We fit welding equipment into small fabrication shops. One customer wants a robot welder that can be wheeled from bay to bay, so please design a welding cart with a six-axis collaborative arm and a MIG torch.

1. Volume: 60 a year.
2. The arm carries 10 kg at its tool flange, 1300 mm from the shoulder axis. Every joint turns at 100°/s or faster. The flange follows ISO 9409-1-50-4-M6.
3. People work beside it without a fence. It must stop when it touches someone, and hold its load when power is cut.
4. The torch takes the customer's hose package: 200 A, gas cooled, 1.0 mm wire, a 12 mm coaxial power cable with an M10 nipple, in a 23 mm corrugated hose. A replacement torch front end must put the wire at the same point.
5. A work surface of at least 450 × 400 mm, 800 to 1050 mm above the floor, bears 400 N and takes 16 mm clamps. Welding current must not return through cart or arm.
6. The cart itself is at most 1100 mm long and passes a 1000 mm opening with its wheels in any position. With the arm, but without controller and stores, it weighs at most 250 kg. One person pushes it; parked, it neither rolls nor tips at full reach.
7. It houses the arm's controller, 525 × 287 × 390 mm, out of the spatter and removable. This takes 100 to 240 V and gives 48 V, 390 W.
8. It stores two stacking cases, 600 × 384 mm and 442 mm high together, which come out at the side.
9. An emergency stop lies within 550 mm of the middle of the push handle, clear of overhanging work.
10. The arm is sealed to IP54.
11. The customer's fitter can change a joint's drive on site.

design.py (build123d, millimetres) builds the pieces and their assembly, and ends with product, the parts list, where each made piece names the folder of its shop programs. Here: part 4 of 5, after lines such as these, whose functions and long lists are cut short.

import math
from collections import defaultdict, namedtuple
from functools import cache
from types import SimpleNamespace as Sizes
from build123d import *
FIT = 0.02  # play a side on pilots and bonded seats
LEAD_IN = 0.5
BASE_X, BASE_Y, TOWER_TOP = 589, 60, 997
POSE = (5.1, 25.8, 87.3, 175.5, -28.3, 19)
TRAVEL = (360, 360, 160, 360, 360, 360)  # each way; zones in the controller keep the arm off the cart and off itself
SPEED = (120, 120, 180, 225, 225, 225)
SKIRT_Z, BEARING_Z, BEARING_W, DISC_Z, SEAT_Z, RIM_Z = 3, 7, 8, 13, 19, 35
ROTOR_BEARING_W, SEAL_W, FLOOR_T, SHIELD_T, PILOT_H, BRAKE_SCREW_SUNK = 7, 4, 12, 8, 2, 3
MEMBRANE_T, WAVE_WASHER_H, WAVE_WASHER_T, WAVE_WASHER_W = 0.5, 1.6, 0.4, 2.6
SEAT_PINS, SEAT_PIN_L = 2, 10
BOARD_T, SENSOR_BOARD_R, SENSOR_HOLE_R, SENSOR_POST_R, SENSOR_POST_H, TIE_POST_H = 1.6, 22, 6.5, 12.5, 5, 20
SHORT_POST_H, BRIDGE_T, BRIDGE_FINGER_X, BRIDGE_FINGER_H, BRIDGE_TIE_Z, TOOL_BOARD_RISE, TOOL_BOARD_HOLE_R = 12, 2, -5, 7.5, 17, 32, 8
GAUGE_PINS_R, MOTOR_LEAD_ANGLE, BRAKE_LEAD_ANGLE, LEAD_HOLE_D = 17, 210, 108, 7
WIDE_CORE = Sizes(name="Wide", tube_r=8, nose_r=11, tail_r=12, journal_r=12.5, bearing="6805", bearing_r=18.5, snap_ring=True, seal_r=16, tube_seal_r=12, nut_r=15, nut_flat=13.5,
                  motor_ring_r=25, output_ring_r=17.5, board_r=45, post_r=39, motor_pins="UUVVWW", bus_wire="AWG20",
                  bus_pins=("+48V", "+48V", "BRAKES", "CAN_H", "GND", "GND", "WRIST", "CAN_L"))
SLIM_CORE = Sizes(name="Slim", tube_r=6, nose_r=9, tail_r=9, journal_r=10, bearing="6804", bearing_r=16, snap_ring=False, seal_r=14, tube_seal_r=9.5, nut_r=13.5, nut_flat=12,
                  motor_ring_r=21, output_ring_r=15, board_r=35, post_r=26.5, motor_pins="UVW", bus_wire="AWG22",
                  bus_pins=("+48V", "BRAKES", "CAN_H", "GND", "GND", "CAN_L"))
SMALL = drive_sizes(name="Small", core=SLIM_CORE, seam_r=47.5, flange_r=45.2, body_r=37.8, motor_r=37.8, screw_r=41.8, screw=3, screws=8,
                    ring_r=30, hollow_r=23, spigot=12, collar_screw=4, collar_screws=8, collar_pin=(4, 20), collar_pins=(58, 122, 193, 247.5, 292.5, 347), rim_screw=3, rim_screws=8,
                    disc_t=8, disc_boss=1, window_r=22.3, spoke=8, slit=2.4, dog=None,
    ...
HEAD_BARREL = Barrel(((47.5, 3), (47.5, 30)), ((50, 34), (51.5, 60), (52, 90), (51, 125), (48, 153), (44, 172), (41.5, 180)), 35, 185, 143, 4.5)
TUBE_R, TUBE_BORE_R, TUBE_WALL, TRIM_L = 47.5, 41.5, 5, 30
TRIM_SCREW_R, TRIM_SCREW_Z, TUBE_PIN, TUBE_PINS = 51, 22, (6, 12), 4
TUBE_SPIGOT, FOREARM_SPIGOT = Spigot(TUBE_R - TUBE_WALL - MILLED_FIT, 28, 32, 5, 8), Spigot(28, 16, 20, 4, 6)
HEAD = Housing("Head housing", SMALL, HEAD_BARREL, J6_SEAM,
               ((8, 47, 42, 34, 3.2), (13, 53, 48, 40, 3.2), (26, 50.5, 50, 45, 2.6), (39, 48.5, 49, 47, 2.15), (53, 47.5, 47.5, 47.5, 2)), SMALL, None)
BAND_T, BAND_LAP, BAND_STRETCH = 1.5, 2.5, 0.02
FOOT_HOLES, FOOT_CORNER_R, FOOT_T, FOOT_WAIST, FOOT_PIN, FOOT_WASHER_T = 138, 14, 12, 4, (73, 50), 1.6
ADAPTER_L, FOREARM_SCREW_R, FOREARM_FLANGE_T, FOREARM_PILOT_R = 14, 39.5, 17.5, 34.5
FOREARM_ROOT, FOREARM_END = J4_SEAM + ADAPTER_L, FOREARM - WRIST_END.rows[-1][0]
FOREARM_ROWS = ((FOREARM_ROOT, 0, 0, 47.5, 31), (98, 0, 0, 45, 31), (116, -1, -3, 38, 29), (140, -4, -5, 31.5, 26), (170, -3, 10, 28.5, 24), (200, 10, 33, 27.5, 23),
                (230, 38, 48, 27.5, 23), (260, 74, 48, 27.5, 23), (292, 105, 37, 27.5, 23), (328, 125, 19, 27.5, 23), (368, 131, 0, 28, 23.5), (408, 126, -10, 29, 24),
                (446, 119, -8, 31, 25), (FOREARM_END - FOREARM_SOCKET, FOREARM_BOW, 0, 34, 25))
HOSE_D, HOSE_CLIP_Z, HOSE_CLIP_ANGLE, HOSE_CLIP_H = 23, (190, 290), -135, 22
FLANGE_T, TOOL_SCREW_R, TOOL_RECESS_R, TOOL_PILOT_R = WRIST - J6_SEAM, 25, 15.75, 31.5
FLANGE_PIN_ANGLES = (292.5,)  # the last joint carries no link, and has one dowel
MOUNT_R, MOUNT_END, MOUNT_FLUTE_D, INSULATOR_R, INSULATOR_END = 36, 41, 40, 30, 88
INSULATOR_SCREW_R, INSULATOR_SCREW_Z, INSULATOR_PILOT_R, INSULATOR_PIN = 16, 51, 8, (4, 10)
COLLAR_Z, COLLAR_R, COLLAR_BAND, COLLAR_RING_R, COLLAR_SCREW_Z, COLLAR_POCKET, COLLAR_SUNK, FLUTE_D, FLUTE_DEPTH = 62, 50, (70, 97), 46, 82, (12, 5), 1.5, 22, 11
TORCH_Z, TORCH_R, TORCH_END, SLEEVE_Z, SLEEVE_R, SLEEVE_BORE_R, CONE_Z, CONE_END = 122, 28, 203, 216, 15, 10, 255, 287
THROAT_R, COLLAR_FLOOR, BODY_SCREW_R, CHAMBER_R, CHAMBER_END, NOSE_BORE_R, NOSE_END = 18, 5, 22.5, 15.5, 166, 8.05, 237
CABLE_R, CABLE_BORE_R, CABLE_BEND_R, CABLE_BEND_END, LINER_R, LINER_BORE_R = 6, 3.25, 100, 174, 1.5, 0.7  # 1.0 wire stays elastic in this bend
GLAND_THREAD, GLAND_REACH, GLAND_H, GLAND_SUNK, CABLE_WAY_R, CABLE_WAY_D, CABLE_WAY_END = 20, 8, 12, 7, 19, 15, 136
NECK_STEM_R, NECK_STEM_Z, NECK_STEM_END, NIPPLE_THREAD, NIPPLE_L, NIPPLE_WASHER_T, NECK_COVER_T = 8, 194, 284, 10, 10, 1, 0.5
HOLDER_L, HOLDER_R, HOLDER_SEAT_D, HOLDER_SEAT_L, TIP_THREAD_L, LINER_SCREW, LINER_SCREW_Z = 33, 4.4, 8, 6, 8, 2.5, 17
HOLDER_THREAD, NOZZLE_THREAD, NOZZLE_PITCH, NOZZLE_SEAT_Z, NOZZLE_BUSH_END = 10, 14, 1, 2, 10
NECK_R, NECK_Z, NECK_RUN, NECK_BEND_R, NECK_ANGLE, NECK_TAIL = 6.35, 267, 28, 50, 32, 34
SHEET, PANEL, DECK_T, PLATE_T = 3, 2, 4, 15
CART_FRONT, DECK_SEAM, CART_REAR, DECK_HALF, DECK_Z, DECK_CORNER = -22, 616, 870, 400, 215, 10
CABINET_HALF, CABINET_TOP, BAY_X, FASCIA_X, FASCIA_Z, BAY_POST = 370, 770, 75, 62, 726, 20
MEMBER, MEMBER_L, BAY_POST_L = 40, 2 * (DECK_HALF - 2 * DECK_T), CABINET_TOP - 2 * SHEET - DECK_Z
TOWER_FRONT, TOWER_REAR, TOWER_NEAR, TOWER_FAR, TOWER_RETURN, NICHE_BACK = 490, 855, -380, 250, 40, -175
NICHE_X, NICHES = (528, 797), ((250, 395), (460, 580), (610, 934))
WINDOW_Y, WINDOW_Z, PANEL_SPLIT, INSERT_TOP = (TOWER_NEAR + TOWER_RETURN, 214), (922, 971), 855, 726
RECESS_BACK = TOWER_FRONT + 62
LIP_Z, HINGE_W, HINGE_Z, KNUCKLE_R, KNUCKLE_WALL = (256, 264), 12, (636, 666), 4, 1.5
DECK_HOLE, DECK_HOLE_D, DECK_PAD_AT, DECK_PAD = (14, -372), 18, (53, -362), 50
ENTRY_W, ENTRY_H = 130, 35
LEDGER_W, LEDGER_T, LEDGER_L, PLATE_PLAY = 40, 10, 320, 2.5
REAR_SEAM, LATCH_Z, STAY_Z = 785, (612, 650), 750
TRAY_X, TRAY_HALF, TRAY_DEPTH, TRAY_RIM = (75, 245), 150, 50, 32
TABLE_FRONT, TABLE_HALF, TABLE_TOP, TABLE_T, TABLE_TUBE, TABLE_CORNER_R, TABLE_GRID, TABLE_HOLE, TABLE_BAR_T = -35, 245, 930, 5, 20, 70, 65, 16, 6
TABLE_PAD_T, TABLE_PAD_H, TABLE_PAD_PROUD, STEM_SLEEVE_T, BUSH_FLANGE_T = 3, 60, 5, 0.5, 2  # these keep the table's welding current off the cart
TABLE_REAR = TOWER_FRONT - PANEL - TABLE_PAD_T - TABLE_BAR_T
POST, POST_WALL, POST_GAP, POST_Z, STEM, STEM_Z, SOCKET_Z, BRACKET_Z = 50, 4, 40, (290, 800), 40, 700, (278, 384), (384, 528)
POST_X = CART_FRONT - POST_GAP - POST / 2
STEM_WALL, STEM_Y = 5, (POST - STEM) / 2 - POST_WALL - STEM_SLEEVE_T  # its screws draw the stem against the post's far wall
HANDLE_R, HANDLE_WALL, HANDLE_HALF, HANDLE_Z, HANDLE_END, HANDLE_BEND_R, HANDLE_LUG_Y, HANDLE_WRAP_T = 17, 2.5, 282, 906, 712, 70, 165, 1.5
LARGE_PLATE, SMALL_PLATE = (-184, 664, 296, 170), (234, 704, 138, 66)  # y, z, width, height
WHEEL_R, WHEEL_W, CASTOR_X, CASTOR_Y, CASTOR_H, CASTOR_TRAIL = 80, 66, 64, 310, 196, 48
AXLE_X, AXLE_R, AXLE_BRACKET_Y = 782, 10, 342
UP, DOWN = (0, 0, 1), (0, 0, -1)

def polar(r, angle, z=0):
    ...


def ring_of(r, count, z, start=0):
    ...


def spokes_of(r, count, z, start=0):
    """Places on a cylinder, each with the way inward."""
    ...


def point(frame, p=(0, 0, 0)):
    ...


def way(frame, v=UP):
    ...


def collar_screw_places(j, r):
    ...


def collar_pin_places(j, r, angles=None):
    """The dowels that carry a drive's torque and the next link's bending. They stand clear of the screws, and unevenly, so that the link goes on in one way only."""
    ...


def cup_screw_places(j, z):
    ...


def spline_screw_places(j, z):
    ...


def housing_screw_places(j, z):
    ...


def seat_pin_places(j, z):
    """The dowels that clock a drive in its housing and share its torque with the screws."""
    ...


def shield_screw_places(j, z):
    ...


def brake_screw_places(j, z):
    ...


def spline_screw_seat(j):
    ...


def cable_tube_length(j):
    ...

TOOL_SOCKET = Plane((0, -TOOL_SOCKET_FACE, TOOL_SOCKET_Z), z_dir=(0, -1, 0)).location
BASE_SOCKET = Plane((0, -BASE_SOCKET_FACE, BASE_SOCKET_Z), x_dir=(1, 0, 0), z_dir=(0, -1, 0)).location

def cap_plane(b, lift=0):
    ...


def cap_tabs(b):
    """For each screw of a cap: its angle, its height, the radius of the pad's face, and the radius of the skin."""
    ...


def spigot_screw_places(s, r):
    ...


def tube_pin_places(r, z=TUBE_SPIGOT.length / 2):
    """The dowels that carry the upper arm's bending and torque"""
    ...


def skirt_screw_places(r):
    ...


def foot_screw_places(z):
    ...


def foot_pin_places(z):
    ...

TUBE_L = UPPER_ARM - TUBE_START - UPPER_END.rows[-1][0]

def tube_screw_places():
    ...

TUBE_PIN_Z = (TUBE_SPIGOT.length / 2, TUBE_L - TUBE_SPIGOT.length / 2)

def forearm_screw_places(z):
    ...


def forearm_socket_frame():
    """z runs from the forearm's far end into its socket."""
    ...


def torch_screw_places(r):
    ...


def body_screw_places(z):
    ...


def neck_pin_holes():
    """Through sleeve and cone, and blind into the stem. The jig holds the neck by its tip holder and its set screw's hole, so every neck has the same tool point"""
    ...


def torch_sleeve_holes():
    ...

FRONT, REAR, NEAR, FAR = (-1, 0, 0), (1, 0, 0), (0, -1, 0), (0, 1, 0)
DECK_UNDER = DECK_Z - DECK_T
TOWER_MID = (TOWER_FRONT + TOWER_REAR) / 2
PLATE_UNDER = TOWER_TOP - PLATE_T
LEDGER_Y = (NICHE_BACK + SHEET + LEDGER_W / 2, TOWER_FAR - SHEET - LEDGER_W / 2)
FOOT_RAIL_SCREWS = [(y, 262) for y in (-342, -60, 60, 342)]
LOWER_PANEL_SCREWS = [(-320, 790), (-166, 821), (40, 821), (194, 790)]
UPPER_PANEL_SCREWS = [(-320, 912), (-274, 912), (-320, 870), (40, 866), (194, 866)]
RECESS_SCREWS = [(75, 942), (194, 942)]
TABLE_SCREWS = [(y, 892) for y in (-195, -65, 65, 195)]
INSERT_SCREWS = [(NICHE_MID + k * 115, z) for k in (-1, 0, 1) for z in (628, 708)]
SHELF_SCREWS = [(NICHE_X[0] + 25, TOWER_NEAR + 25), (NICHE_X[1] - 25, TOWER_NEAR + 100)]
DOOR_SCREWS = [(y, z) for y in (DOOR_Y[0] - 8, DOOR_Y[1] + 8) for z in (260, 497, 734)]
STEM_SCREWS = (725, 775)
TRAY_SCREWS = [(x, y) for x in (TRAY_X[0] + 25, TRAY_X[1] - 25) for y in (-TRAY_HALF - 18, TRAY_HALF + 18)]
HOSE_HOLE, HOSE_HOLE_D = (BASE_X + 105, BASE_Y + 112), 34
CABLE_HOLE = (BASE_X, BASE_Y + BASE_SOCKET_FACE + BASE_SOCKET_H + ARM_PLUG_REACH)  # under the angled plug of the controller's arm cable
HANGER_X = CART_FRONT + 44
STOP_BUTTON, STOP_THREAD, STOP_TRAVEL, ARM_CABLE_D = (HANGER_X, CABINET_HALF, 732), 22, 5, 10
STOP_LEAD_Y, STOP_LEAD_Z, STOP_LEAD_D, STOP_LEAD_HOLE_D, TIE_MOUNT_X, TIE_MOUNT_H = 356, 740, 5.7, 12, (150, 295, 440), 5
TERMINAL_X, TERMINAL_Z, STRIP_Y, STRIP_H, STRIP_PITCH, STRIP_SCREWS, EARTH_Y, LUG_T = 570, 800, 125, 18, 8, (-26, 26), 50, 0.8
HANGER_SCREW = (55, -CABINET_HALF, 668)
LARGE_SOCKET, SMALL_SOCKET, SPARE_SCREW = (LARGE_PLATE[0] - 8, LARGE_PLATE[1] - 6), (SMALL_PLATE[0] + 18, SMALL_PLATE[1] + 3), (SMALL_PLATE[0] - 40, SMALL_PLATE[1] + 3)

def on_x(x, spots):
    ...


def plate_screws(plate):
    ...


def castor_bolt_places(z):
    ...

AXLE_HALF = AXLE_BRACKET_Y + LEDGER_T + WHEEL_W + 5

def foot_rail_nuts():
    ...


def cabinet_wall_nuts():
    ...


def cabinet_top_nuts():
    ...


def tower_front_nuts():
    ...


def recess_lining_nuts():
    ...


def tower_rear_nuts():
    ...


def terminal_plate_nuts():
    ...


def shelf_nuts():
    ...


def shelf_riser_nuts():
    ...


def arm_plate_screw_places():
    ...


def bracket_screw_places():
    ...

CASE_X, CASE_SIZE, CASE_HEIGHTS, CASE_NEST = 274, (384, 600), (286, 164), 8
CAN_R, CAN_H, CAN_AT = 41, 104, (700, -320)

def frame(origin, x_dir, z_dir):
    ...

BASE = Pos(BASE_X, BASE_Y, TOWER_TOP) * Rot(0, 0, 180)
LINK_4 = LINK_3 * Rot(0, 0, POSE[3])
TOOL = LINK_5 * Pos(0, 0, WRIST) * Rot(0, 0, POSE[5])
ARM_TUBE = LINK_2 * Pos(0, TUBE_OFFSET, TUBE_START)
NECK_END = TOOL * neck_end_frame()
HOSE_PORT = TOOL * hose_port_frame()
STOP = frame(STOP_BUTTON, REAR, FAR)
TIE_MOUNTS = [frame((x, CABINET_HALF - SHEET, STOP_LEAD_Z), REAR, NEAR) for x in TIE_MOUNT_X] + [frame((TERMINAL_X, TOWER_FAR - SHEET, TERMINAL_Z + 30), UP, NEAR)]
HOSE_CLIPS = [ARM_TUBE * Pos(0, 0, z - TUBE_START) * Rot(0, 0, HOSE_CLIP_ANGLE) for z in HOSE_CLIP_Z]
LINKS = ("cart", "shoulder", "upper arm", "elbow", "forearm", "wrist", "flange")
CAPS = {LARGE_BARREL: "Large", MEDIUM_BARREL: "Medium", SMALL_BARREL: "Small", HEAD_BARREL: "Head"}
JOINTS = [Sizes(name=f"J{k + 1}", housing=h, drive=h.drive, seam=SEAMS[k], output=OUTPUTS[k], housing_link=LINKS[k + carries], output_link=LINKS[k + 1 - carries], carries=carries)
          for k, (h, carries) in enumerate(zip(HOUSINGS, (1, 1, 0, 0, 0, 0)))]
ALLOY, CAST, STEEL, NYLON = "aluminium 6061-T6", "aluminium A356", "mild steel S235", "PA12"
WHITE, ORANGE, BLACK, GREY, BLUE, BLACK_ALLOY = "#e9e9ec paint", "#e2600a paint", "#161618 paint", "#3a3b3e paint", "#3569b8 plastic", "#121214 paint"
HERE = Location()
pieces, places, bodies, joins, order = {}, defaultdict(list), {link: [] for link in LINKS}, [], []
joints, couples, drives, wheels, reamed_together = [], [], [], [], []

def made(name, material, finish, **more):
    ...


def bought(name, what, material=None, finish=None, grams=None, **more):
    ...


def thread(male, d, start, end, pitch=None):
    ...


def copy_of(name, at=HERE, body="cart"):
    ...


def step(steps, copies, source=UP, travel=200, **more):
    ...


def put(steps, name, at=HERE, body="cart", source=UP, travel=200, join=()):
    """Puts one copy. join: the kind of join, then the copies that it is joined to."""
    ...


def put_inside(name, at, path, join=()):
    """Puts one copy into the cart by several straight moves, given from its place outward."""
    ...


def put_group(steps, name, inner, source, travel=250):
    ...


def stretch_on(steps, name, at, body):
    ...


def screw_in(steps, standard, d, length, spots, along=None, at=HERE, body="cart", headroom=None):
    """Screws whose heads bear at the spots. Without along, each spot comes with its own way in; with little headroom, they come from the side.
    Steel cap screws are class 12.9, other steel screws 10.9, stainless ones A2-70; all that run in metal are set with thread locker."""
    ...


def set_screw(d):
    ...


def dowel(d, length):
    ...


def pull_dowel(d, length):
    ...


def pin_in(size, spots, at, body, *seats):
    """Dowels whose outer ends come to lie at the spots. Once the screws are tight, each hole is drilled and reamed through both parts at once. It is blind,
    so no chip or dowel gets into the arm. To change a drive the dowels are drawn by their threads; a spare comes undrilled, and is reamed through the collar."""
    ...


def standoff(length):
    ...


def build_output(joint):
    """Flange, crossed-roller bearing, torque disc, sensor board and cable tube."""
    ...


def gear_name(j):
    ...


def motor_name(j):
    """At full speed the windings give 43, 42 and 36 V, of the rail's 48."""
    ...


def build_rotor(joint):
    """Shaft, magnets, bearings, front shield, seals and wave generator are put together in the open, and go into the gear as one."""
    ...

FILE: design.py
def build_drive(joint):
    """The whole drive, from its output to its board. It comes apart in the reverse order without heat: the encoder rings pull off."""
    j, core, at, body, up = joint.drive, joint.drive.core, joint.seam, joint.housing_link, way(joint.seam)
    fast = joint.rotor_body = f"{joint.name} rotor"
    steps = build_output(joint)
    gear_housing = put(steps, made(f"{j.name} gear housing", ALLOY, "aluminium"), at, body, up)
    for p in seat_pin_places(j, SEAT_Z - SEAT_PIN_L / 2):
        put(steps, dowel(j.screw, SEAT_PIN_L), at * Pos(p), body, up, join=("press", gear_housing))
    cup = put(steps, bought(f"{j.name} flexspline", gear_name(j), "alloy steel", "bright steel", j.grams["cup"]), joint.output, joint.output_link, up)
    put(steps, made(f"{j.name} cup washer", "stainless steel 304", "stainless steel"), joint.output * Pos(0, 0, j.cup_z + j.boss_t), joint.output_link, up)
    screw_in(steps, "ISO4762", *j.cup_screw, cup_screw_places(j, j.cup_z + j.boss_t + j.washer_t), DOWN, joint.output, joint.output_link)
    put(steps, bought(f"{j.name} circular spline", gear_name(j), "alloy steel", "grey steel", j.grams["spline"]), at, body, up)
    put_group(steps, f"rotor {joint.name}", build_rotor(joint), up)
    screw_in(steps, "ISO4762", *j.spline_screw, spline_screw_places(j, spline_screw_seat(j)), DOWN, at, body)
    inner = []
    can = put(inner, made(f"{j.name} motor housing", ALLOY, "aluminium"), at, body)
    joint.stator = put(inner, bought(f"{j.name} stator", motor_name(j), "laminated silicon steel, potted copper", "copper", j.grams["stator"]), at, body, up, join=("glue", can))
    put_group(steps, f"stator {joint.name}", inner, up)
    outer = 2 * core.bearing_r - 0.4
    washer = bought(f"{core.name} wave washer", f"wave spring washer for bearings of {2 * core.bearing_r:g} outside, {outer:g} x {outer - 2 * WAVE_WASHER_W:g} x {WAVE_WASHER_T}, 3 high when free, 50 N",
                    "spring steel", "blackened steel", 0.9, flexible=True)
    put(steps, washer, at * Pos(0, 0, j.rear_bearing_z + ROTOR_BEARING_W), body, up)
    shield = put(steps, made(f"{j.name} end shield", ALLOY, "aluminium"), at, body, up)
    screw_in(steps, "ISO4762", *j.shield_screw, shield_screw_places(j, j.brake_z - j.shield_sunk), DOWN, at, body)
    bush = bought("Lead bush", f"rubber sleeve for a {LEAD_HOLE_D} hole, {SHIELD_T} long", "silicone", "black rubber", 0.1)
    put(steps, bush, at * Pos(polar(j.lead_r, MOTOR_LEAD_ANGLE, j.shield_z)), body, up, join=("press", shield))
    brake = f"slim spring-applied brake {j.brake_nm} N m, 48 V {j.brake_amps} A, floating disc with bore {2 * core.tail_r}, {2 * j.brake_r:g} x {j.brake_h}"
    joint.brake = copy_of(bought(f"{j.name} brake", brake, "steel", "blackened steel", 0.85 * j.grams["brake"]), at, body)
    step(steps, [joint.brake, copy_of(bought(f"{j.name} brake disc", brake, "steel with friction lining", "grey steel", 0.15 * j.grams["brake"]), at, fast)], up)
    screw_in(steps, "ISO4762", 3, j.brake_screw, brake_screw_places(j, j.brake_z + j.brake_h - BRAKE_SCREW_SUNK), DOWN, at, body)
    ring = bought(f"{core.name} motor encoder ring", f"magnetic encoder ring {2 * core.motor_ring_r}, axial, one pole pair for each of the motor's", "steel with magnetic rubber", "blackened steel", core.motor_ring_r * 2)
    put(steps, ring, at * Pos(0, 0, j.encoder_z), fast, up, join=("glue", bodies[fast][0]))  # medium-strength retaining compound, which a puller parts
    # An error of 1 degree within one of 16 pole pairs is 0.06 degrees at the joint; 0.15 would still pick the right period of the motor's ring.
    ring = bought(f"{core.name} output encoder ring", f"absolute magnetic encoder ring {2 * core.output_ring_r:g}, axial, vernier tracks of 16 and 15 pole pairs", "steel with magnetic rubber", "blackened steel", 10)
    put(steps, ring, joint.output * Pos(0, 0, j.encoder_z + 3.6), joint.output_link, up, join=("press", joint.tube))
    step(steps, [copy_of(standoff(round(j.board_z - j.brake_z)), at * Pos(p), body) for p in ring_of(core.post_r, 3, j.brake_z)], up)
    joint.board = put(steps, made(f"{core.name} drive board", "FR4", "green"), at * Pos(0, 0, j.board_z), body, up)
    guide = bought(f"{core.name} tube guide", f"flanged polymer plain bush for a {2 * core.tube_r} shaft, for sheet", "PA6", "white plastic", 0.3)
    put(steps, guide, at * Pos(0, 0, j.board_top), body, up, join=("glue", joint.board))
    joint.posts = [copy_of(standoff(SHORT_POST_H), at * Pos(p), body) for p in ring_of(core.post_r, 3, j.board_top)]
    step(steps, joint.posts, up)
    bush = bought(f"{core.name} tube bush", f"slit rubber cable bush for a {2 * core.tube_r - 2} hole", "rubber", "black rubber", 0.5)
    put(steps, bush, joint.output * Pos(0, 0, DISC_Z + 2 + cable_tube_length(j)), joint.output_link, up, 60, ("press", joint.tube))
    joint.bridge = put(steps, made(f"{core.name} tie bridge", NYLON, "white plastic"), at * Pos(0, 0, j.board_top + SHORT_POST_H), body, up)
    feet = ring_of(core.post_r, 3, j.board_top + SHORT_POST_H + BRIDGE_T)
    if joint.housing is HEAD:  # posts for the tool board
        feet[0] -= Vector(0, 0, BRIDGE_T)
        joint.tool_posts = [copy_of(standoff(round(j.board_top + TOOL_BOARD_RISE - p.Z)), at * Pos(p), body) for p in feet]
        step(steps, joint.tool_posts, up)
    else:
        screw_in(steps, "ISO4762", 3, 6, feet[1:], DOWN, at, body)

    k = JOINTS.index(joint)
    axis = {"at": at.position, "axis": up}
    zero = POSE[k] * (1 if k in (0, 1, 2, 4) else -1)
    joints.append({"name": joint.name, "type": "hinge", "on": LINKS[k], "moves": LINKS[k + 1], **axis, "range": [-TRAVEL[k] - zero, TRAVEL[k] - zero]})
    joints.append({"name": fast, "type": "hinge", "on": body, "moves": fast, **axis})
    couples.append({"follows": fast, "drive": joint.name, "ratio": j.ratio if joint.carries else -j.ratio, "between": [joint.wave, cup], "unit": True})
    # With the full payload at full reach the brakes of J2 and J3 hold 2.1 and 1.9 times their load.
    drives.append({"joint": joint.name, "by": [joint.stator, joint.rotor], "rated": j.rated, "peak": j.peak, "speed": SPEED[k], "brake": True})
    return steps


def fit_joint(joint, source):
    """A drive goes into its housing on the bench, and both go onto the arm."""
    j, steps = joint.drive, build_drive(joint)
    joint.casting = put(steps, made(joint.housing.name, CAST, WHITE), joint.seam, joint.housing_link, way(joint.seam))
    screw_in(steps, "ISO7380", j.screw, 25, housing_screw_places(j, SKIRT_Z), UP, joint.seam, joint.housing_link)
    put_group(order, f"joint {joint.name}", steps, source, 120)


def close_collar(joint, collar):
    """The ring of screws and the dowels round a drive's output, and the band over them."""
    j = joint.drive
    screw_in(order, "ISO10642", j.collar_screw, 20 if j is SMALL else 25, collar_screw_places(j, j.seam_r - BAND_T - LEAD_IN), None, joint.output, joint.output_link)
    pin_in(j.collar_pin, collar_pin_places(j, j.seam_r - BAND_T - LEAD_IN), joint.output, joint.output_link, collar, joint.flange)
    band = stretch_on(order, made(f"{j.name} seam band", "silicone", "#dcdce0 rubber"), joint.output * Pos(0, 0, -j.spigot - 2), joint.output_link)
    joins.append([band, collar, "press"])  # held by its own stretch


def build_weldment():
    """Chassis, cabinet and tower, MIG welded and then powder coated."""
    def weld(name, *to, at=HERE, source=UP, nuts=(), finish=ORANGE):
        steps = [] if nuts else order
        piece = put(steps, made(name, STEEL, finish), at, "cart", source, 900, ("weld", *to))
        for p, along, size in nuts:
            put(steps, bought(f"Clinch nut M{size}", f"CLINCH M{size}"), at * Plane(p + along * SHEET, z_dir=along).location, "cart", along, 20, ("press", piece))
        if nuts:
            put_group(order, name.lower(), steps, source, 900)
        return piece

    front = weld("Front deck")
    rear = weld("Rear deck", front)
    for x, deck in ((260, front), (TOWER_FRONT + 20, front), (AXLE_X - 120, rear)):
        weld("Cross member", deck, at=Pos(x, MEMBER_L / 2, DECK_UNDER - MEMBER / 2) * Rot(90, 0, 0), source=DOWN)
    for s in (1, -1):
        weld("Castor pad", front, at=Pos(CASTOR_X, s * CASTOR_Y, CASTOR_H), source=DOWN)
    brackets = [weld("Axle bracket", rear, at=Pos(AXLE_X, y, WHEEL_R) * Rot(90, 0, 0), source=DOWN) for y in (AXLE_BRACKET_Y + LEDGER_T, -AXLE_BRACKET_Y)]
    put(order, made("Axle", STEEL, "bright steel"), Pos(AXLE_X, 0, WHEEL_R) * Rot(90, 0, 0), source=NEAR, travel=900, join=("weld", *brackets))
    wall = weld("Tower front", front, nuts=tower_front_nuts())
    weld("Terminal plate", wall, source=REAR, nuts=terminal_plate_nuts())  # masked round the earth screw when the cart is coated
    lining = weld("Recess lining", wall, source=REAR, nuts=recess_lining_nuts())
    for y in (WINDOW_Y[0] - PANEL, WINDOW_Y[1]):
        weld("Recess end", lining, at=Pos(0, y, 0), source=REAR)
    niche = weld("Niche back", front, rear, wall, source=REAR)
    back = weld("Tower rear", rear, niche, nuts=tower_rear_nuts())
    above = weld("Tower rear top", back, niche)
    shelves = [weld("Shelf", niche, wall, back, at=Pos(0, 0, low), source=NEAR, nuts=nuts) for (low, _), nuts in zip(NICHES, (shelf_nuts()[1:], shelf_nuts(), ()))]
    flank = weld("Tower pillar", front, wall, source=NEAR)
    weld("Tower side", front, rear, flank, back, above, source=NEAR)
    weld("Shelf riser", shelves[2], source=NEAR, nuts=shelf_riser_nuts())
    far = weld("Tower far side", front, rear, wall, back, above, source=FAR)
    for y, side in zip(LEDGER_Y, (niche, far)):
        weld("Ledger", side, at=Pos(TOWER_MID, y, PLATE_UNDER - LEDGER_T))
    weld("Foot rail", front, nuts=foot_rail_nuts())
    post = weld("Bay post", front, flank, at=Pos(TOWER_FRONT - BAY_POST / 2, BAY_POST / 2 - CABINET_HALF, DECK_Z))
    cabinet = weld("Cabinet wall", wall, nuts=cabinet_wall_nuts())
    screw_in(order, "ISO7380", 6, 12, on_x(CART_FRONT, FOOT_RAIL_SCREWS), REAR)
    weld("Cabinet top", cabinet, post, wall, nuts=cabinet_top_nuts())
    weld("Bay strip", post, source=NEAR)
    weld("Latch keeper", post, at=Pos(TOWER_FRONT - BAY_POST + 7.5, -CABINET_HALF, sum(LATCH_Z) / 2) * Rot(90, 0, 0), source=NEAR)
    weld("Hinge strip", cabinet, source=NEAR)
    weld("Hinge knuckle", cabinet, at=Pos(BAY_X - KNUCKLE_R, -CABINET_HALF - KNUCKLE_R, HINGE_Z[0]), source=NEAR, finish="bright steel")
    weld("Foot lip", cabinet, source=NEAR)
    weld("Deck pad", front, at=Pos(*DECK_PAD_AT, DECK_Z), source=NEAR)
    weld("Bumper", front, source=FRONT)
    for s, turn in ((-1, 0), (1, 180)):
        weld("Corner hanger", cabinet, at=Pos(HANGER_X, s * CABINET_HALF, CABINET_TOP - 6) * Rot(0, 0, turn), source=(0, s, 0))
    spacer = weld("Post spacer", cabinet, at=Pos(CART_FRONT - POST_GAP / 2, 0, POST_Z[0]), source=FRONT)
    stay = weld("Post stay", cabinet, source=FRONT)
    column = weld("Post", spacer, stay, at=Pos(POST_X, 0, POST_Z[0]), source=FRONT)
    weld("Post socket", cabinet, column, source=FRONT)
    return column


def build_wheels():
    castor = f"swivel castor with total-lock brake, top plate 140 x 110, {2 * WHEEL_R} x {WHEEL_W} elastic rubber, 300 kg"
    for s, side in ((-1, "near"), (1, "far")):
        at = Pos(CASTOR_X, s * CASTOR_Y, CASTOR_H)
        hub = at * Pos(CASTOR_TRAIL, 0, WHEEL_R - CASTOR_H) * Rot(90, 0, 0)
        fork, front, rear = f"{side} castor", f"{side} front wheel", f"{side} rear wheel"
        unit = [copy_of(bought("Castor plate", castor, "zinc steel", "zinc steel", 720), at), copy_of(bought("Castor fork", castor, "zinc steel", "zinc steel", 910), at, fork),
                copy_of(bought("Castor wheel", castor, "rubber", "black rubber", 1100), hub, front)]
        step(order, unit, DOWN)
        screw_in(order, "ISO7380", 10, 16, castor_bolt_places(-4), UP, at, headroom=17)
        axle = Pos(AXLE_X, s * (AXLE_HALF - WHEEL_W / 2 - 2.5), WHEEL_R) * Rot(90, 0, 0)
        wheel = put(order, bought("Rear wheel", f"solid wheel {2 * WHEEL_R} x {WHEEL_W}, bore 20, roller bearing, elastic rubber, 300 kg", "rubber", "black rubber", 1200), axle, rear, (0, s, 0))
        end = Plane((AXLE_X, s * AXLE_HALF, WHEEL_R), z_dir=(0, s, 0)).location
        put(order, bought("Axle washer", "large washer 10.5 x 40 x 3", "zinc steel", "zinc steel", 27), end, source=(0, s, 0))
        screw_in(order, "ISO7380", 10, 20, [(0, 0, 3)], DOWN, end)
        joints.extend([{"name": fork, "type": "hinge", "on": "cart", "moves": fork, "at": at.position, "axis": UP},
                       {"name": front, "type": "hinge", "on": fork, "moves": front, "at": hub.position, "axis": FAR, "holds_by": unit[1:]},  # when the pedal is down
                       {"name": rear, "type": "hinge", "on": "cart", "moves": rear, "at": axle.position, "axis": FAR}])
        wheels.extend([[front, unit[2]], [rear, wheel]])


def build_table():
    """Table and handle are one weldment. Pad, sleeve and bushes insulate it from the earthed cart."""
    steps = []

    def weld(name, *to, at=HERE, source=UP, finish=BLACK):
        return put(steps, made(name, STEEL, finish), at, "cart", source, 300, ("weld", *to))

    rim = weld("Table frame", at=Pos(0, 0, TABLE_TOP - TABLE_T - TABLE_TUBE / 2))
    bar = weld("Table bar", rim, source=REAR)
    weld("Table top", rim, bar, finish="blackened steel")  # no paint: the welding current returns through it to the work clamp
    lugs = [weld("Handle lug", rim, at=Pos(POST_X, s * HANDLE_LUG_Y + LEDGER_T / 2, HANDLE_Z) * Rot(90, 0, 0), source=FRONT) for s in (1, -1)]
    handle = weld("Handle", *lugs, at=Pos(POST_X, 0, HANDLE_Z), source=FRONT)
    stem = weld("Handle stem", handle, at=Pos(POST_X, STEM_Y, STEM_Z), source=DOWN)
    sleeve = bought("Stem sleeve", "heat-shrink sleeve 60 to 30, thin wall, 600 V", "polyolefin", "black plastic", 15)
    put(steps, sleeve, Pos(POST_X, STEM_Y, STEM_Z), source=DOWN, join=("glue", stem))  # lined with hot melt
    wrap = bought("Handle wrap", "self-fusing silicone tape 25 x 0.5, 600 V, wound in three layers", "silicone", "black rubber", 180)
    joins.append([stretch_on(steps, wrap, Pos(POST_X, 0, HANDLE_Z), "cart"), handle, "glue"])  # parts the hand from the welding return
    put(steps, made("Table pad", "phenolic laminate", "black plastic"), Pos(TABLE_REAR + TABLE_BAR_T, 0, 0), source=REAR, join=("glue", bar))
    for s in (1, -1):
        put(steps, bought("Tube plug", "ribbed plug for round tube 34", "LDPE", "black plastic", 6), Pos(POST_X, s * HANDLE_HALF, HANDLE_END), source=DOWN, join=("press", handle))
    return steps


def fit_socket_plate(name, what, plate, spot, d, height, screw):
    """A capped coupling for another torch; no hose is drawn behind it"""
    steps, at = [], Plane((CART_FRONT - PANEL, *spot), z_dir=FRONT).location
    put(steps, made(f"{name} plate", STEEL, BLACK))
    socket = put(steps, bought(f"{name} coupling", what, "PA6", "black plastic", 3 * d, threads=[thread(True, d, 0, -14)]), at, source=FRONT)
    put(steps, bought(f"{name} coupling nut", f"panel nut M{d}x1.5", "brass", "nickel", d / 2, threads=[thread(False, d, 0, 6)]), at * Pos(0, 0, -PANEL - 6), source=REAR)
    put(steps, bought(f"{name} coupling cap", f"push-on cap for {what}", "PP", BLUE, 8), at * Pos(0, 0, height), source=FRONT, join=("press", socket))
    put_group(order, f"{name.lower()} plate", steps, FRONT, 25)
    if plate is LARGE_PLATE:
        washer = bought("Large washer M6", "large washer 6.4 x 18 x 1.6, ISO 7093", "stainless steel", "stainless steel", 2.8)
        step(order, [copy_of(washer, Plane(p, z_dir=FRONT).location) for p in on_x(CART_FRONT - PANEL, plate_screws(plate))], FRONT)
        screw_in(order, "ISO7380", screw, 12, on_x(CART_FRONT - PANEL - FOOT_WASHER_T, plate_screws(plate)), REAR)
    else:
        screw_in(order, "ISO7380", screw, 8, on_x(CART_FRONT - PANEL, plate_screws(plate) + [SPARE_SCREW]), REAR)


def fit_stop_and_earth():
    """The stop button stands out of the cabinet's corner beside the handle, under the table's level, and the earth terminal lies in the tower"""
    out_of_bay = lambda at: [[0, -80, 0], [CASE_X - at.position.X, 0, -200], [0, -750, 0]]
    put(order, bought("Terminal strip", "push-in terminal strip with flanges, 5 poles, 4 mm2, 250 V 24 A", "PA6", "grey plastic", 25), Pos(TERMINAL_X, STRIP_Y, TERMINAL_Z), travel=300)
    screw_in(order, "ISO7380", 4, 8, [(TERMINAL_X, STRIP_Y + y, TERMINAL_Z + 3) for y in STRIP_SCREWS], DOWN)
    put(order, bought("Washer M6", "ISO7089 M6"), Pos(TERMINAL_X, EARTH_Y, TERMINAL_Z + LUG_T), travel=300)
    put(order, bought("Earth screw", "ISO7380 M6x10", finish="stainless steel"), Pos(TERMINAL_X, EARTH_Y, TERMINAL_Z + LUG_T + FOOT_WASHER_T), travel=300)
    what = "emergency stop button 22 mm, 40 mm head, twist release, 2 NC contacts 240 V 3 A"
    unit = [copy_of(bought("Stop body", what, "PA6", "#e8c81e plastic", 14, threads=[thread(True, STOP_THREAD, 0, -13)]), STOP),
            copy_of(bought("Stop head", what, "PA6", "#c8201a plastic", 20), STOP, "stop button")]
    step(order, unit, FAR, 60)
    nut = bought("Stop nut", f"panel nut M{STOP_THREAD}x1.5", "PA6", "black plastic", 2, threads=[thread(False, STOP_THREAD, 0, 6)])
    for name, at in ((nut, STOP * Pos(0, 0, -SHEET - 6)), (bought("Stop contacts", what, "PA6", "black plastic", 25), STOP)):
        put_inside(name, at, out_of_bay(at))
    mount = bought("Tie mount", "self-adhesive cable tie mount 19 x 19", "PA6", "black plastic", 1)
    for at in TIE_MOUNTS[:-1]:
        put_inside(mount, at, out_of_bay(at), ("glue", "Cabinet wall-1"))
    put_inside(mount, TIE_MOUNTS[-1], [[0, -80, 0], [0, 0, 300]], ("glue", "Tower far side-1"))
    grommet = bought("Lead grommet", f"push-in rubber grommet for a {STOP_LEAD_HOLE_D} hole, bore {STOP_LEAD_D + 3}", "rubber", "black rubber", 1.4)
    at = frame((TOWER_FRONT, STOP_LEAD_Y, STOP_LEAD_Z), UP, FRONT)
    put_inside(grommet, at, [[-15, 0, 0], *out_of_bay(at)], ("press", "Tower front-1"))
    joints.append({"name": "stop button", "type": "slide", "on": "cart", "moves": "stop button", "at": STOP.position, "axis": NEAR, "range": [0, STOP_TRAVEL], "holds_by": unit})


def build_cart():
    column = build_weldment()
    build_wheels()
    fit_stop_and_earth()
    fit_socket_plate("Coolant", "bulkhead coolant coupling M24x1.5", LARGE_PLATE, LARGE_SOCKET, 24, 22, 6)
    fit_socket_plate("Gas", "bulkhead gas coupling M16x1.5", SMALL_PLATE, SMALL_SOCKET, 16, 12, 5)
    plug = bought("Spacer plug", f"ribbed plug for tube {POST} x {POST_GAP}", "LDPE", "black plastic", 10)
    order.append({"put": [copy_of(plug, Pos(CART_FRONT - POST_GAP / 2, 0, BRACKET_Z[1]))], "path": [[0, 0, 20], [0, 500, 0]]})
    joins.append(["Spacer plug-1", "Post spacer-1", "press"])
    put(order, made("Post bracket", STEEL, BLACK), source=FRONT)
    screw_in(order, "ISO7380", 4, 8, bracket_screw_places())
    for name, spots in (("Lower panel", LOWER_PANEL_SCREWS), ("Upper panel", UPPER_PANEL_SCREWS)):
        put(order, made(name, STEEL, BLACK), source=FRONT)
        screw_in(order, "ISO7380", 5, 8, on_x(TOWER_FRONT - PANEL, spots), REAR)
    screw_in(order, "ISO7380", 5, 8, on_x(RECESS_BACK - PANEL, RECESS_SCREWS), REAR)
    put(order, made("Riser cover", STEEL, BLACK), source=NEAR, travel=250)
    screw_in(order, "ISO7380", 5, 8, [(x, TOWER_NEAR, z) for x, z in INSERT_SCREWS], FAR)
    put(order, made("Shelf liner", STEEL, BLACK), Pos(0, 0, NICHES[1][0]), source=NEAR, travel=250)
    screw_in(order, "ISO7380", 5, 8, [(x, y, NICHES[1][0] + PANEL) for x, y in SHELF_SCREWS], DOWN)
    screw_in(order, "ISO7380", 5, 8, [(*SHELF_SCREWS[1], NICHES[0][0])], DOWN)
    screw_in(order, "ISO7380", 5, 8, [HANGER_SCREW], FAR)
    steps = []
    tray = put(steps, made("Tray", STEEL, BLACK))
    for y, source in ((TRAY_HALF + PANEL, FAR), (-TRAY_HALF, NEAR)):
        put(steps, made("Tray end", STEEL, BLACK), Pos(sum(TRAY_X) / 2, y, CABINET_TOP - TRAY_DEPTH / 2) * Rot(90, 0, 0), source=source, join=("weld", tray))
    put(steps, made("Tray rim", STEEL, BLACK), join=("weld", tray))
    put_group(order, "tray", steps, UP)
    screw_in(order, "ISO10642", 4, 10, [(x, y, CABINET_TOP + DECK_T) for x, y in TRAY_SCREWS], DOWN)
    put(order, made("Post cap", NYLON, ORANGE), Pos(POST_X, 0, POST_Z[1]), join=("glue", column))
    put_group(order, "table", build_table(), UP)
    for size, length, spots, along in ((6, 20, on_x(TABLE_REAR, TABLE_SCREWS), Vector(REAR)), (5, 12, [(POST_X, POST / 2, z) for z in STEM_SCREWS], Vector(NEAR))):
        bush = bought(f"Insulating bush M{size}", f"flanged insulating bush for an M{size} screw, glass-filled", "PA6-GF30", "black plastic", 0.5)
        step(order, [copy_of(bush, Plane(p, z_dir=-along).location) for p in spots], -along, 30)
        screw_in(order, "ISO7380", size, length, [Vector(p) - along * BUSH_FLANGE_T for p in spots], along)
    plate = put(order, made("Arm plate", STEEL, GREY))
    screw_in(order, "ISO10642", 10, 25, arm_plate_screw_places(), DOWN)
    for name, spot, d in (("Hose", HOSE_HOLE, HOSE_D), ("Cable", CABLE_HOLE, ARM_CABLE_D)):
        put(order, bought(f"{name} grommet", f"slit push-in rubber grommet for a {HOSE_HOLE_D} hole, bore {d + 3}", "rubber", "black rubber", 28 - 0.8 * d), Pos(*spot, TOWER_TOP), join=("press", plate))
    for p in foot_pin_places(-6):
        put(order, dowel(5, 12), BASE * Pos(p), join=("press", plate))


def close_tower():
    steps = []
    put(steps, made("Service panel", STEEL, ORANGE))
    put(steps, bought("Cable entry", f"split rubber cable entry {ENTRY_W} x {ENTRY_H}", "rubber", "black rubber", 40), source=DOWN)
    put_group(order, "service panel", steps, REAR)
    screw_in(order, "ISO7380", 5, 8, on_x(TOWER_REAR + PANEL, DOOR_SCREWS), FRONT)

def build_arm():
    j1, j2, j3, j4, j5, j6 = JOINTS
    base = put(order, made("Base", CAST, "#9c9da2 paint"), BASE)
    step(order, [copy_of(bought("Washer M8", "ISO7089 M8"), BASE * Pos(p)) for p in foot_screw_places(FOOT_T - 1)])
    screw_in(order, "ISO4762", 8, 25, foot_screw_places(FOOT_T - 1 + FOOT_WASHER_T), DOWN, BASE)
    inlet = bought("Base connector", "circular panel connector M16x1.5, 8 poles: 4 for power of 60 V 16 A each, 3 for signals, earth and screen on its shell", "brass", "nickel", 30,
                   threads=[thread(True, 16, 0, -14)])
    put(order, inlet, BASE * BASE_SOCKET, source=way(BASE * BASE_SOCKET))
    fit_joint(j1, UP)
    close_collar(j1, base)
    fit_joint(j2, way(j2.seam))
    close_collar(j2, j1.casting)

    along, link = way(ARM_TUBE), "upper arm"
    low, high = ([(p + v * LEAD_IN, v) for p, v in end] for end in tube_screw_places())
    tube = put(order, made("Arm tube", ALLOY, "aluminium"), ARM_TUBE, link, along)
    screw_in(order, "ISO10642", TUBE_SPIGOT.screw, 12, low, None, ARM_TUBE, link)
    pin_in(TUBE_PIN, tube_pin_places(TUBE_R - LEAD_IN, TUBE_PIN_Z[0]), ARM_TUBE, link, tube, j2.casting)
    fit_joint(j3, along)
    screw_in(order, "ISO10642", TUBE_SPIGOT.screw, 12, high, None, ARM_TUBE, link)
    pin_in(TUBE_PIN, tube_pin_places(TUBE_R - LEAD_IN, TUBE_PIN_Z[1]), ARM_TUBE, link, tube, j3.casting)
    for name, end in (("Lower", ARM_TUBE), ("Upper", ARM_TUBE * Pos(0, 0, TUBE_L) * Rot(180, 0, 0))):
        for at in (end, end * Rot(0, 0, 180)):
            put(order, made(f"{name} trim shell", NYLON, WHITE), at, link, way(at, REAR), 60)
        screw_in(order, "ISO10642", 3, 8, spokes_of(TRIM_SCREW_R, 2, TRIM_SCREW_Z), None, end, link)
    for at in HOSE_CLIPS:
        put(order, bought("Hose clip", f"holder for corrugated hose {HOSE_D}, with saddle", "PA6", "black plastic", 9), at, link, way(at, REAR))
        screw_in(order, "ISO7380", 5, 10, [(TUBE_R + 4, 0, 16)], FRONT, at, link)

    fit_joint(j4, -way(j3.seam))
    close_collar(j3, j4.casting)
    link = "forearm"
    close_collar(j4, put(order, made("Forearm adapter", ALLOY, "aluminium"), j4.output, link, way(LINK_4)))
    forearm = put(order, made("Forearm", CAST, WHITE), LINK_4, link, way(LINK_4))
    screw_in(order, "ISO10642", 4, 25, forearm_screw_places(FOREARM_ROOT + FOREARM_FLANGE_T - LEAD_IN), DOWN, LINK_4, link)
    fit_joint(j5, way(LINK_4))
    socket = LINK_4 * forearm_socket_frame()
    screw_in(order, "ISO10642", FOREARM_SPIGOT.screw, 12, spigot_screw_places(FOREARM_SPIGOT, FOREARM_ROWS[-1][3] - BAND_T - LEAD_IN), None, socket, link)
    joins.append([stretch_on(order, made("Forearm band", "silicone", "#dcdce0 rubber"), socket, link), forearm, "press"])
    fit_joint(j6, -way(j5.seam))
    close_collar(j5, j6.casting)

    at = j6.seam * TOOL_SOCKET
    outlet = put(order, bought("Tool socket", "circular panel socket M12x1.5, 8 pins, 30 V 2 A", "brass", "nickel", 14, threads=[thread(True, 12, 0, -8)]), at, "wrist", way(at))
    put(order, bought("Tool socket cap", "push-on dust cap for a circular socket", "PP", "#17327e plastic", 3), at * Pos(0, 0, 8), "wrist", way(at), join=("press", outlet))
    put(order, made("Tool board", "FR4", "green"), j6.seam * Pos(0, 0, SMALL.board_top + TOOL_BOARD_RISE), "wrist", way(j6.seam))
    screw_in(order, "ISO4762", 3, 6, ring_of(SLIM_CORE.post_r, 3, SMALL.board_top + TOOL_BOARD_RISE + BOARD_T), DOWN, j6.seam, "wrist")
    for p, v in skirt_screw_places(SMALL.flange_r - FIT + 3):  # their tips bear on the drive's flange
        put(order, set_screw(3), j6.seam * Plane(p, z_dir=-v).location, "wrist", -way(j6.seam, v), 8)
    lamps = j6.seam * Pos(0, 0, SKIRT_Z) * Rot(180, 0, 0)
    put(order, made("Light board", "FR4", "white"), lamps, "wrist", way(lamps), join=("glue", j6.clamp_ring))  # on insulating double-sided tape
    steps = []
    flange = put(steps, made("Tool flange", "aluminium 7075-T6", "aluminium"), TOOL, "flange")
    put(steps, made("Light ring", "acrylic", "#17327e plastic"), j6.output * Pos(0, 0, -1), "flange", way(j6.output), join=("glue", flange))
    put_group(order, "tool flange", steps, way(TOOL))
    screw_in(order, "ISO10642", SMALL.collar_screw, 20, collar_screw_places(SMALL, SMALL.seam_r - LEAD_IN), None, j6.output, "flange")
    pin_in(SMALL.collar_pin, collar_pin_places(SMALL, SMALL.seam_r - LEAD_IN, FLANGE_PIN_ANGLES), j6.output, "flange", flange, j6.flange)


def close_caps():
    for joint in JOINTS:
        b, at, link = joint.housing.barrel, joint.seam, joint.housing_link
        put(order, made(f"{CAPS[b]} cap gasket", "foam", "#8d8e92 rubber"), at * cap_plane(b).location, link, way(at), join=("glue", joint.casting))
        steps = []
        cap = put(steps, made(f"{CAPS[b]} cap", NYLON, WHITE), at, link)
        for angle, z, face, _ in cap_tabs(b):
            seat = at * Plane(polar(face - 0.1, angle, z), z_dir=polar(1, angle)).location
            put(steps, bought("Insert M3", "INSERT M3x4"), seat, link, way(seat), 40, ("press", cap))  # knurled, and melted in
        if b is HEAD_BARREL:
            keypad = bought("Keypad", "self-adhesive silicone keypad, six resistor-coded keys, with lead", "silicone", "#55575c rubber", 8)
            put(steps, keypad, at * Pos(0, 0, b.length), link, way(at), join=("glue", cap))
        put_group(order, f"cap {joint.name}", steps, way(at))
        screw_in(order, "ISO10642", 3, 12, [(polar(skin - LEAD_IN, angle, z), polar(-1, angle)) for angle, z, _, skin in cap_tabs(b)], None, at, link)


def build_torch():
    out, link = way(TOOL), "flange"
    put(order, pull_dowel(6, 12), TOOL * Pos(TOOL_SCREW_R, 0, 6) * Rot(180, 0, 0), link, out, join=("press", "Tool flange-1"))
    mount = put(order, made("Torch mount", ALLOY, BLACK_ALLOY), TOOL, link, out)
    screw_in(order, "ISO4762", 6, 20, ring_of(TOOL_SCREW_R, 4, 12, 45), DOWN, TOOL, link)
    put(order, dowel(*INSULATOR_PIN), TOOL * Pos(TOOL_SCREW_R + 1, 0, MOUNT_END - INSULATOR_PIN[1] / 2), link, out, join=("press", mount))
    steps = []
    insulator = put(steps, made("Torch insulator", "phenolic laminate", "#5f7fa6 paint"), TOOL, link)
    for p, v in torch_screw_places(INSULATOR_R - 0.3):
        put(steps, bought("Insert M4", "INSERT M4x8"), TOOL * Plane(p, z_dir=-v).location, link, -way(TOOL, v), 40, ("press", insulator))  # knurled
    put_group(order, "torch insulator", steps, out)
    step(order, [copy_of(bought("Washer M5", "ISO7089 M5"), TOOL * Pos(p), link) for p in ring_of(INSULATOR_SCREW_R, 4, INSULATOR_SCREW_Z)], out)
    screw_in(order, "ISO4762", 5, 20, ring_of(INSULATOR_SCREW_R, 4, INSULATOR_SCREW_Z + 1), DOWN, TOOL, link)
    steps = []
    put(steps, made("Torch collar", ALLOY, BLACK_ALLOY), TOOL, link)
    put(steps, made("Torch body", ALLOY, BLACK_ALLOY), TOOL, link, out)
    screw_in(steps, "ISO4762", 4, 12, body_screw_places(TORCH_Z - COLLAR_FLOOR), UP, TOOL, link)
    put_group(order, "torch housing", steps, out)
    screw_in(order, "ISO10642", 4, 20, torch_screw_places(COLLAR_R - COLLAR_POCKET[1] - COLLAR_SUNK), None, TOOL, link)
    pieces["Countersunk screw M3x12"]["finish"] = pieces["Countersunk screw M4x20"]["finish"] = pieces["Cap screw M8x25"]["finish"] = "stainless steel"
    gland = bought("Hose fitting", f"conduit gland M{GLAND_THREAD}x1.5 with cable clamp", "brass", "black plastic", 50, threads=[thread(True, GLAND_THREAD, 0, -GLAND_REACH)])
    gland = put(order, gland, HOSE_PORT, link, way(HOSE_PORT))
    put(order, made("Nose liner", "phenolic laminate", "#7a4a22 plastic"), TOOL, link, out)

    # The cable is fed in through the gland until its nipple stands out of the body's nose. There it is tightened into the neck's stem on a copper washer,
    # with a spanner on each: both pairs of flats lie in the open, behind the sleeve. Then the neck is pushed home, and set screw and gland are tightened.
    package = "MIG hose package 200 A, gas cooled: coaxial power cable with M10 nipple and steel liner for 0.8 to 1.0 wire"
    nipple = thread(True, NIPPLE_THREAD, NECK_STEM_Z - NIPPLE_WASHER_T, NECK_STEM_Z + NIPPLE_L)
    cable = copy_of(bought("Power cable", package, "copper in a rubber jacket", "black rubber", 55, threads=[nipple]), TOOL, link)
    order.append({"put": [cable], "in_place": "threaded"})
    joins.append([cable, gland, "clamp"])
    put(order, bought("Nipple washer", "copper sealing washer 10 x 13.5 x 1, DIN 7603", "copper", "copper", 0.5), TOOL * Pos(0, 0, NECK_STEM_Z - NIPPLE_WASHER_T), link, out)

    steps, tip = [], way(NECK_END)
    neck = put(steps, made("Torch neck", "copper", "copper"), TOOL, link)
    jacket = copy_of(made("Neck jacket", "stainless steel 304", "stainless steel"), TOOL, link)
    steps.append({"put": [jacket], "along": neck})  # slid on while both are straight; they are bent as one
    stem = put(steps, made("Neck stem", "brass C360", "brass"), TOOL, link, -out, join=("solder", neck, jacket))  # both ends are silver brazed with a flame, at 700 C
    put(steps, made("Tip holder", "brass C360", "brass", threads=[thread(True, HOLDER_THREAD, 0, NOZZLE_BUSH_END, NOZZLE_PITCH)]), NECK_END, link, tip, join=("solder", neck))
    cover = copy_of(bought("Neck cover", f"silicone-coated glass-fibre sleeve for a {2 * NECK_R} tube", "silicone", "black rubber", 1.5), TOOL, link)
    steps.append({"put": [cover], "along": jacket})
    joins.extend([[jacket, neck, "solder"], [cover, jacket, "press"]])
    cone = put(steps, made("Neck cone", "bakelite", "black plastic"), TOOL, link, -out, join=("glue", stem))  # epoxy for 200 C takes up the play; the pin holds
    sleeve = put(steps, made("Torch sleeve", "stainless steel 303", "stainless steel"), TOOL, link, -out, join=("glue", cone))
    hole = neck_pin_holes()[0]
    at = TOOL * Plane(hole.at, z_dir=hole.along).offset(LEAD_IN).location
    put(steps, made("Neck pin", "phenolic laminate", "black plastic"), at, link, -way(at), 30, ("press", sleeve, stem))
    put_group(order, "neck", steps, out)
    hole = torch_sleeve_holes()[0]
    at = TOOL * Plane(hole.at, z_dir=-hole.along).location
    put(order, set_screw(6), at, link, way(at), 30)

    order.append({"put": [copy_of(bought("Wire liner", package, "spring steel", "bright steel", 12), TOOL, link)], "in_place": "threaded"})
    at = NECK_END * Plane((LINER_R + LINER_SCREW, 0, LINER_SCREW_Z), z_dir=REAR).location
    put(order, set_screw(LINER_SCREW), at, link, way(at), 30)
    contact = bought("Contact tip", "MIG contact tip M6 x 32 for 1.0 wire", "copper", "copper", 9, threads=[thread(True, 6, 0, -TIP_THREAD_L)])
    put(order, contact, NECK_END * Pos(0, 0, HOLDER_L), link, tip)
    both = [thread(False, HOLDER_THREAD, 0, NOZZLE_BUSH_END, NOZZLE_PITCH), thread(True, NOZZLE_THREAD, NOZZLE_SEAT_Z, NOZZLE_BUSH_END, NOZZLE_PITCH)]
    put(order, bought("Nozzle bush", "threaded MIG nozzle insulator M10x1 in M14x1, 500 C", "glass-bonded mica", "#d8d2c4 plastic", 5, threads=both), NECK_END, link, tip)
    put(order, made("Gas nozzle", "brass C360", "nickel", threads=[thread(False, NOZZLE_THREAD, NOZZLE_SEAT_Z, NOZZLE_BUSH_END + 2, NOZZLE_PITCH)]), NECK_END, link, tip)


def load_cart():
    at = Pos(CASE_X, CASE_SIZE[1] / 2 - CABINET_HALF + 8, DECK_Z)
    steps, dark = [], "#18181a plastic"
    lower = put(steps, bought("Lower case", "stacking case 600 x 384 x 286", "PP", dark, 2600), at, join=("rests", "Front deck-1"))
    put(steps, bought("Upper case", "stacking case 600 x 384 x 164", "PP", dark, 1800), at * Pos(0, 0, CASE_HEIGHTS[0] - CASE_NEST), join=("rests", lower))
    put_group(order, "cases", steps, NEAR, 700)
    steps, at = [], Pos(*CAN_AT, INSERT_TOP + PANEL)
    can = put(steps, bought("Can", "can of anti-spatter paste, 500 ml", "tinplate", "#e8cf2a paint", 480), at, join=("rests", "Riser cover-1"))
    put(steps, bought("Can lid", "lid of a 500 ml can", "PP", "black plastic", 15), at, join=("press", can))
    put_group(order, "can", steps, NEAR)


def copies(name, shape):
    return [at * shape for at in places[name]]


# ================================================================ wiring
BUS_COLOURS = {"+48V": "red", "GND": "black", "BRAKES": "blue", "CAN_H": "yellow", "CAN_L": "green"}
CAN_PAIR = "twisted pair, 60 turns a metre"  # from plug to plug, with no jacket: a joint's turn only adds one to, or takes one from, the nine or more in its tube
PHASE_COLOURS = {"U": "brown", "V": "black", "W": "grey"}
SENSOR_CORES = {"+3V3": "orange", "GND": "brown", "SDA": "white", "SCL": "violet"}
TOOL_COLOURS = ("white", "brown", "green", "yellow", "grey", "pink", "blue", "red")  # DIN 47100, as on M12 leads
RAIL_AMPS, WRIST_AMPS, BRAKES_AMPS, TOOL_AMPS = 10, 5, 2, 1.5  # what breaker, fuses and current limiter let through; the wires behind them bear it without end
# Free lengths. For each size of drive: the sensor lead from hold to hold, motor lead and brake lead; for each section of the bus: from hold to hold.
LEAD_LENGTHS = {"Large": ((22, 179, 36), 85, 60), "Medium": ((22, 157, 36), 85, 60), "Small": ((22, 138, 35), 80, 55)}
BUS_LENGTHS = {"Inlet": (95,), "Base": (150, 185, 50), "Shoulder": (37, 115, 185, 50), "Upper arm": (37, 680, 37), "Elbow": (50, 166, 90, 33), "Forearm": (40, 151, 585, 33),
               "Wrist": (40, 151, 88, 33), "Tool": (80,)}
KEYPAD_LEAD_L, TOOL_LEAD_L, EARTH_WIRE_L, BRAID_FROM = 100, 145, 78, 300
STOP_LEAD_LENGTHS, LIGHT_LEAD_LENGTHS = (190, 148, 148, 305, 148), (140, 50)


def led(at, *spots):
    return [point(at, p) for p in spots]


def flying_lead(unit, at, spot, out, row=FAR):
    return {"on": unit, "by": "lead", "at": point(at, spot), "out": way(at, out), "row": way(at, row), "pitch": 1.5}


def tie(piece, at, spot):
    return {"tie": piece, "at": point(at, spot), "along": way(at)}


def harness(name, after, lengths, route, **content):
    """route: an end, then ties and the points between them, then the other end. The long runs through the links lie in a braid."""
    holds, legs = {}, [["in"]]
    for item in route[1:-1]:
        if isinstance(item, dict):
            holds[f"tie {len(legs)}"] = item
            legs[-1].append(f"tie {len(legs)}")
            legs.append(legs[-1][-1:])
        else:
            legs[-1].append(item)
    legs[-1].append("out")
    runs = [{"via": [start, length, *rest], **({"cover": "braid"} if length > BRAID_FROM else {})} for (start, *rest), length in zip(legs, lengths)]
    return {"name": name, "after": after, "ends": {"in": route[0], "out": route[-1]}, "holds": holds, "runs": runs, **content}


def pin_to_pin(wires):
    return [[net, f"in.{pin}", f"out.{pin}", wire, amps] for pin, (net, wire, amps) in enumerate(wires, 1)]


def up_the_tube(joint, r, low, high):
    """Points through the cable tube, from an angle on the output to one on the housing. Bus and sensor lead keep to opposite sides."""
    low += (joint.seam.inverse() * joint.output).orientation.Z
    return led(joint.seam, *[polar(r, low + (high - low) * k / 4, DISC_Z + (joint.drive.board_top - DISC_Z) * k / 4) for k in range(5)])


def drive_leads(joint):
    """Motor, brake and torque sensor to the joint's own board."""
    j, at, top, edge = joint.drive, joint.seam, joint.drive.board_top, joint.drive.core.board_r + 3
    sensor_l, motor_l, brake_l = LEAD_LENGTHS[j.name]
    motor = [flying_lead(joint.stator, at, polar(j.lead_r, MOTOR_LEAD_ANGLE, j.winding_top), UP),
             *led(at, polar(j.lead_r, MOTOR_LEAD_ANGLE, j.brake_z), polar(edge, MOTOR_LEAD_ANGLE, top), polar(edge - 10, 195, top + 22)), {"board": joint.board, "ref": "J3", "fitted_in_place": True}]
    brake = [flying_lead(joint.brake, at, polar(j.brake_r, BRAKE_LEAD_ANGLE, j.brake_z + 5), polar(1, BRAKE_LEAD_ANGLE), UP),
             *led(at, polar(edge, BRAKE_LEAD_ANGLE, top), polar(edge - 4, BRAKE_LEAD_ANGLE - 5, top + 13)), {"board": joint.board, "ref": "J5"}]
    sensor = [{"board": joint.sensor, "ref": "J1"}, *led(joint.output, (-10, -1, -9)), tie(joint.sensor_post, joint.output, polar(SENSOR_POST_R - 4, 225, -2)),
              *up_the_tube(joint, 2.6, 225, 250), tie(joint.bridge, at, (BRIDGE_FINGER_X + 3.2, -2.6, top + BRIDGE_TIE_Z)),
              *led(at, polar(10, -80, top + BRIDGE_TIE_Z + 8)), {"board": joint.board, "ref": "J4", "fitted_in_place": True}]
    return [harness(f"{joint.name} motor lead", joint.board, [motor_l], motor,
                    wires=pin_to_pin((net, f"{j.motor_wire} PTFE flex {PHASE_COLOURS[net]}", j.amps / j.core.motor_pins.count(net)) for net in j.core.motor_pins)),
            harness(f"{joint.name} brake lead", joint.board, [brake_l], brake, wires=pin_to_pin([("BRAKES", "AWG26 PTFE red", j.brake_amps), ("BRAKE", "AWG26 PTFE blue", j.brake_amps)])),
            harness(f"{joint.name} sensor lead", joint.bridge, sensor_l, sensor, wires=pin_to_pin((net, f"AWG28 PTFE flex {colour}", 0.01) for net, colour in SENSOR_CORES.items()))]


def bus_socket(joint, ref, **words):
    return {"board": joint.board, "ref": ref, "keyed": "each lead is tied so short that it reaches only its own socket", **words}


def through_shaft(joint):
    """From a board over the bridge and through the cable tube to the post on the joint's output. The contacts go through the tube before they get their housing.
    Between the two ties, which are closed with the joint at mid-travel, the fine-stranded wires lie loose: a turn each way twists them by 2060 degrees a metre
    in the large drives and 2560 in the small ones, where they bear 2550 and 2990."""
    top = joint.drive.board_top
    return [bus_socket(joint, "J1", fitted_in_place=True), *led(joint.seam, polar(14, 62, top + BRIDGE_TIE_Z + 11)), tie(joint.bridge, joint.seam, (BRIDGE_FINGER_X + 4.2, 1.6, top + BRIDGE_TIE_Z)),
            *up_the_tube(joint, 2, 45, 70)[::-1], tie(joint.tie_post, joint.output, polar(SENSOR_POST_R - 5, 45, -8))]


def into_branch(joint, last):
    """From a board to the post beside its socket, over its edge and down the motor's side. It is plugged and tied under the open cap, once the last of its two joints is on the arm."""
    j, at, top, post_r = joint.drive, joint.seam, joint.drive.board_top, joint.drive.core.post_r
    after = f"@joint {last.name}"
    return [bus_socket(joint, "J2", after=after), *led(at, (post_r - 1, -4, top + 25)), {**tie(joint.posts[0], at, (post_r + 2.5, 4.3, top + 9)), "after": after},
            *led(at, polar(j.core.board_r + 3, 7, top - 2), polar(j.motor_r + 3.2, 5, j.brake_z), (j.motor_r + 3, 0, j.shield_z - 6))]


def bus_section(name, after, route, first, last):
    """One section of the bus. first and last: the nets on the pins of its ends. Behind the elbow's fuse it runs on the slim boards' wire."""
    wide = SLIM_CORE.bus_pins not in (first, last)
    wires = []
    for net, colour in BUS_COLOURS.items():
        source = "WRIST" if net == "+48V" and "WRIST" in first and not wide else net
        pairs = list(zip(*([pin for pin, n in enumerate(pins, 1) if n == wanted] for pins, wanted in ((first, source), (last, net)))))
        size, amps = (WIDE_CORE.bus_wire, RAIL_AMPS) if wide else (SLIM_CORE.bus_wire, WRIST_AMPS)
        size, amps = ("AWG26", 0.05) if "CAN" in net else ("AWG24", BRAKES_AMPS) if net == "BRAKES" else (size, amps / len(pairs))
        wire = f"{size} PTFE flex {colour} {CAN_PAIR}" if "CAN" in net else f"{size} PTFE flex {colour}"
        wires += [[net if source == net else f"{source}>{net}", f"in.{p}", f"out.{q}", wire, amps] for p, q in pairs]
    return harness(f"{name} bus", after, BUS_LENGTHS[name], route, wires=wires)
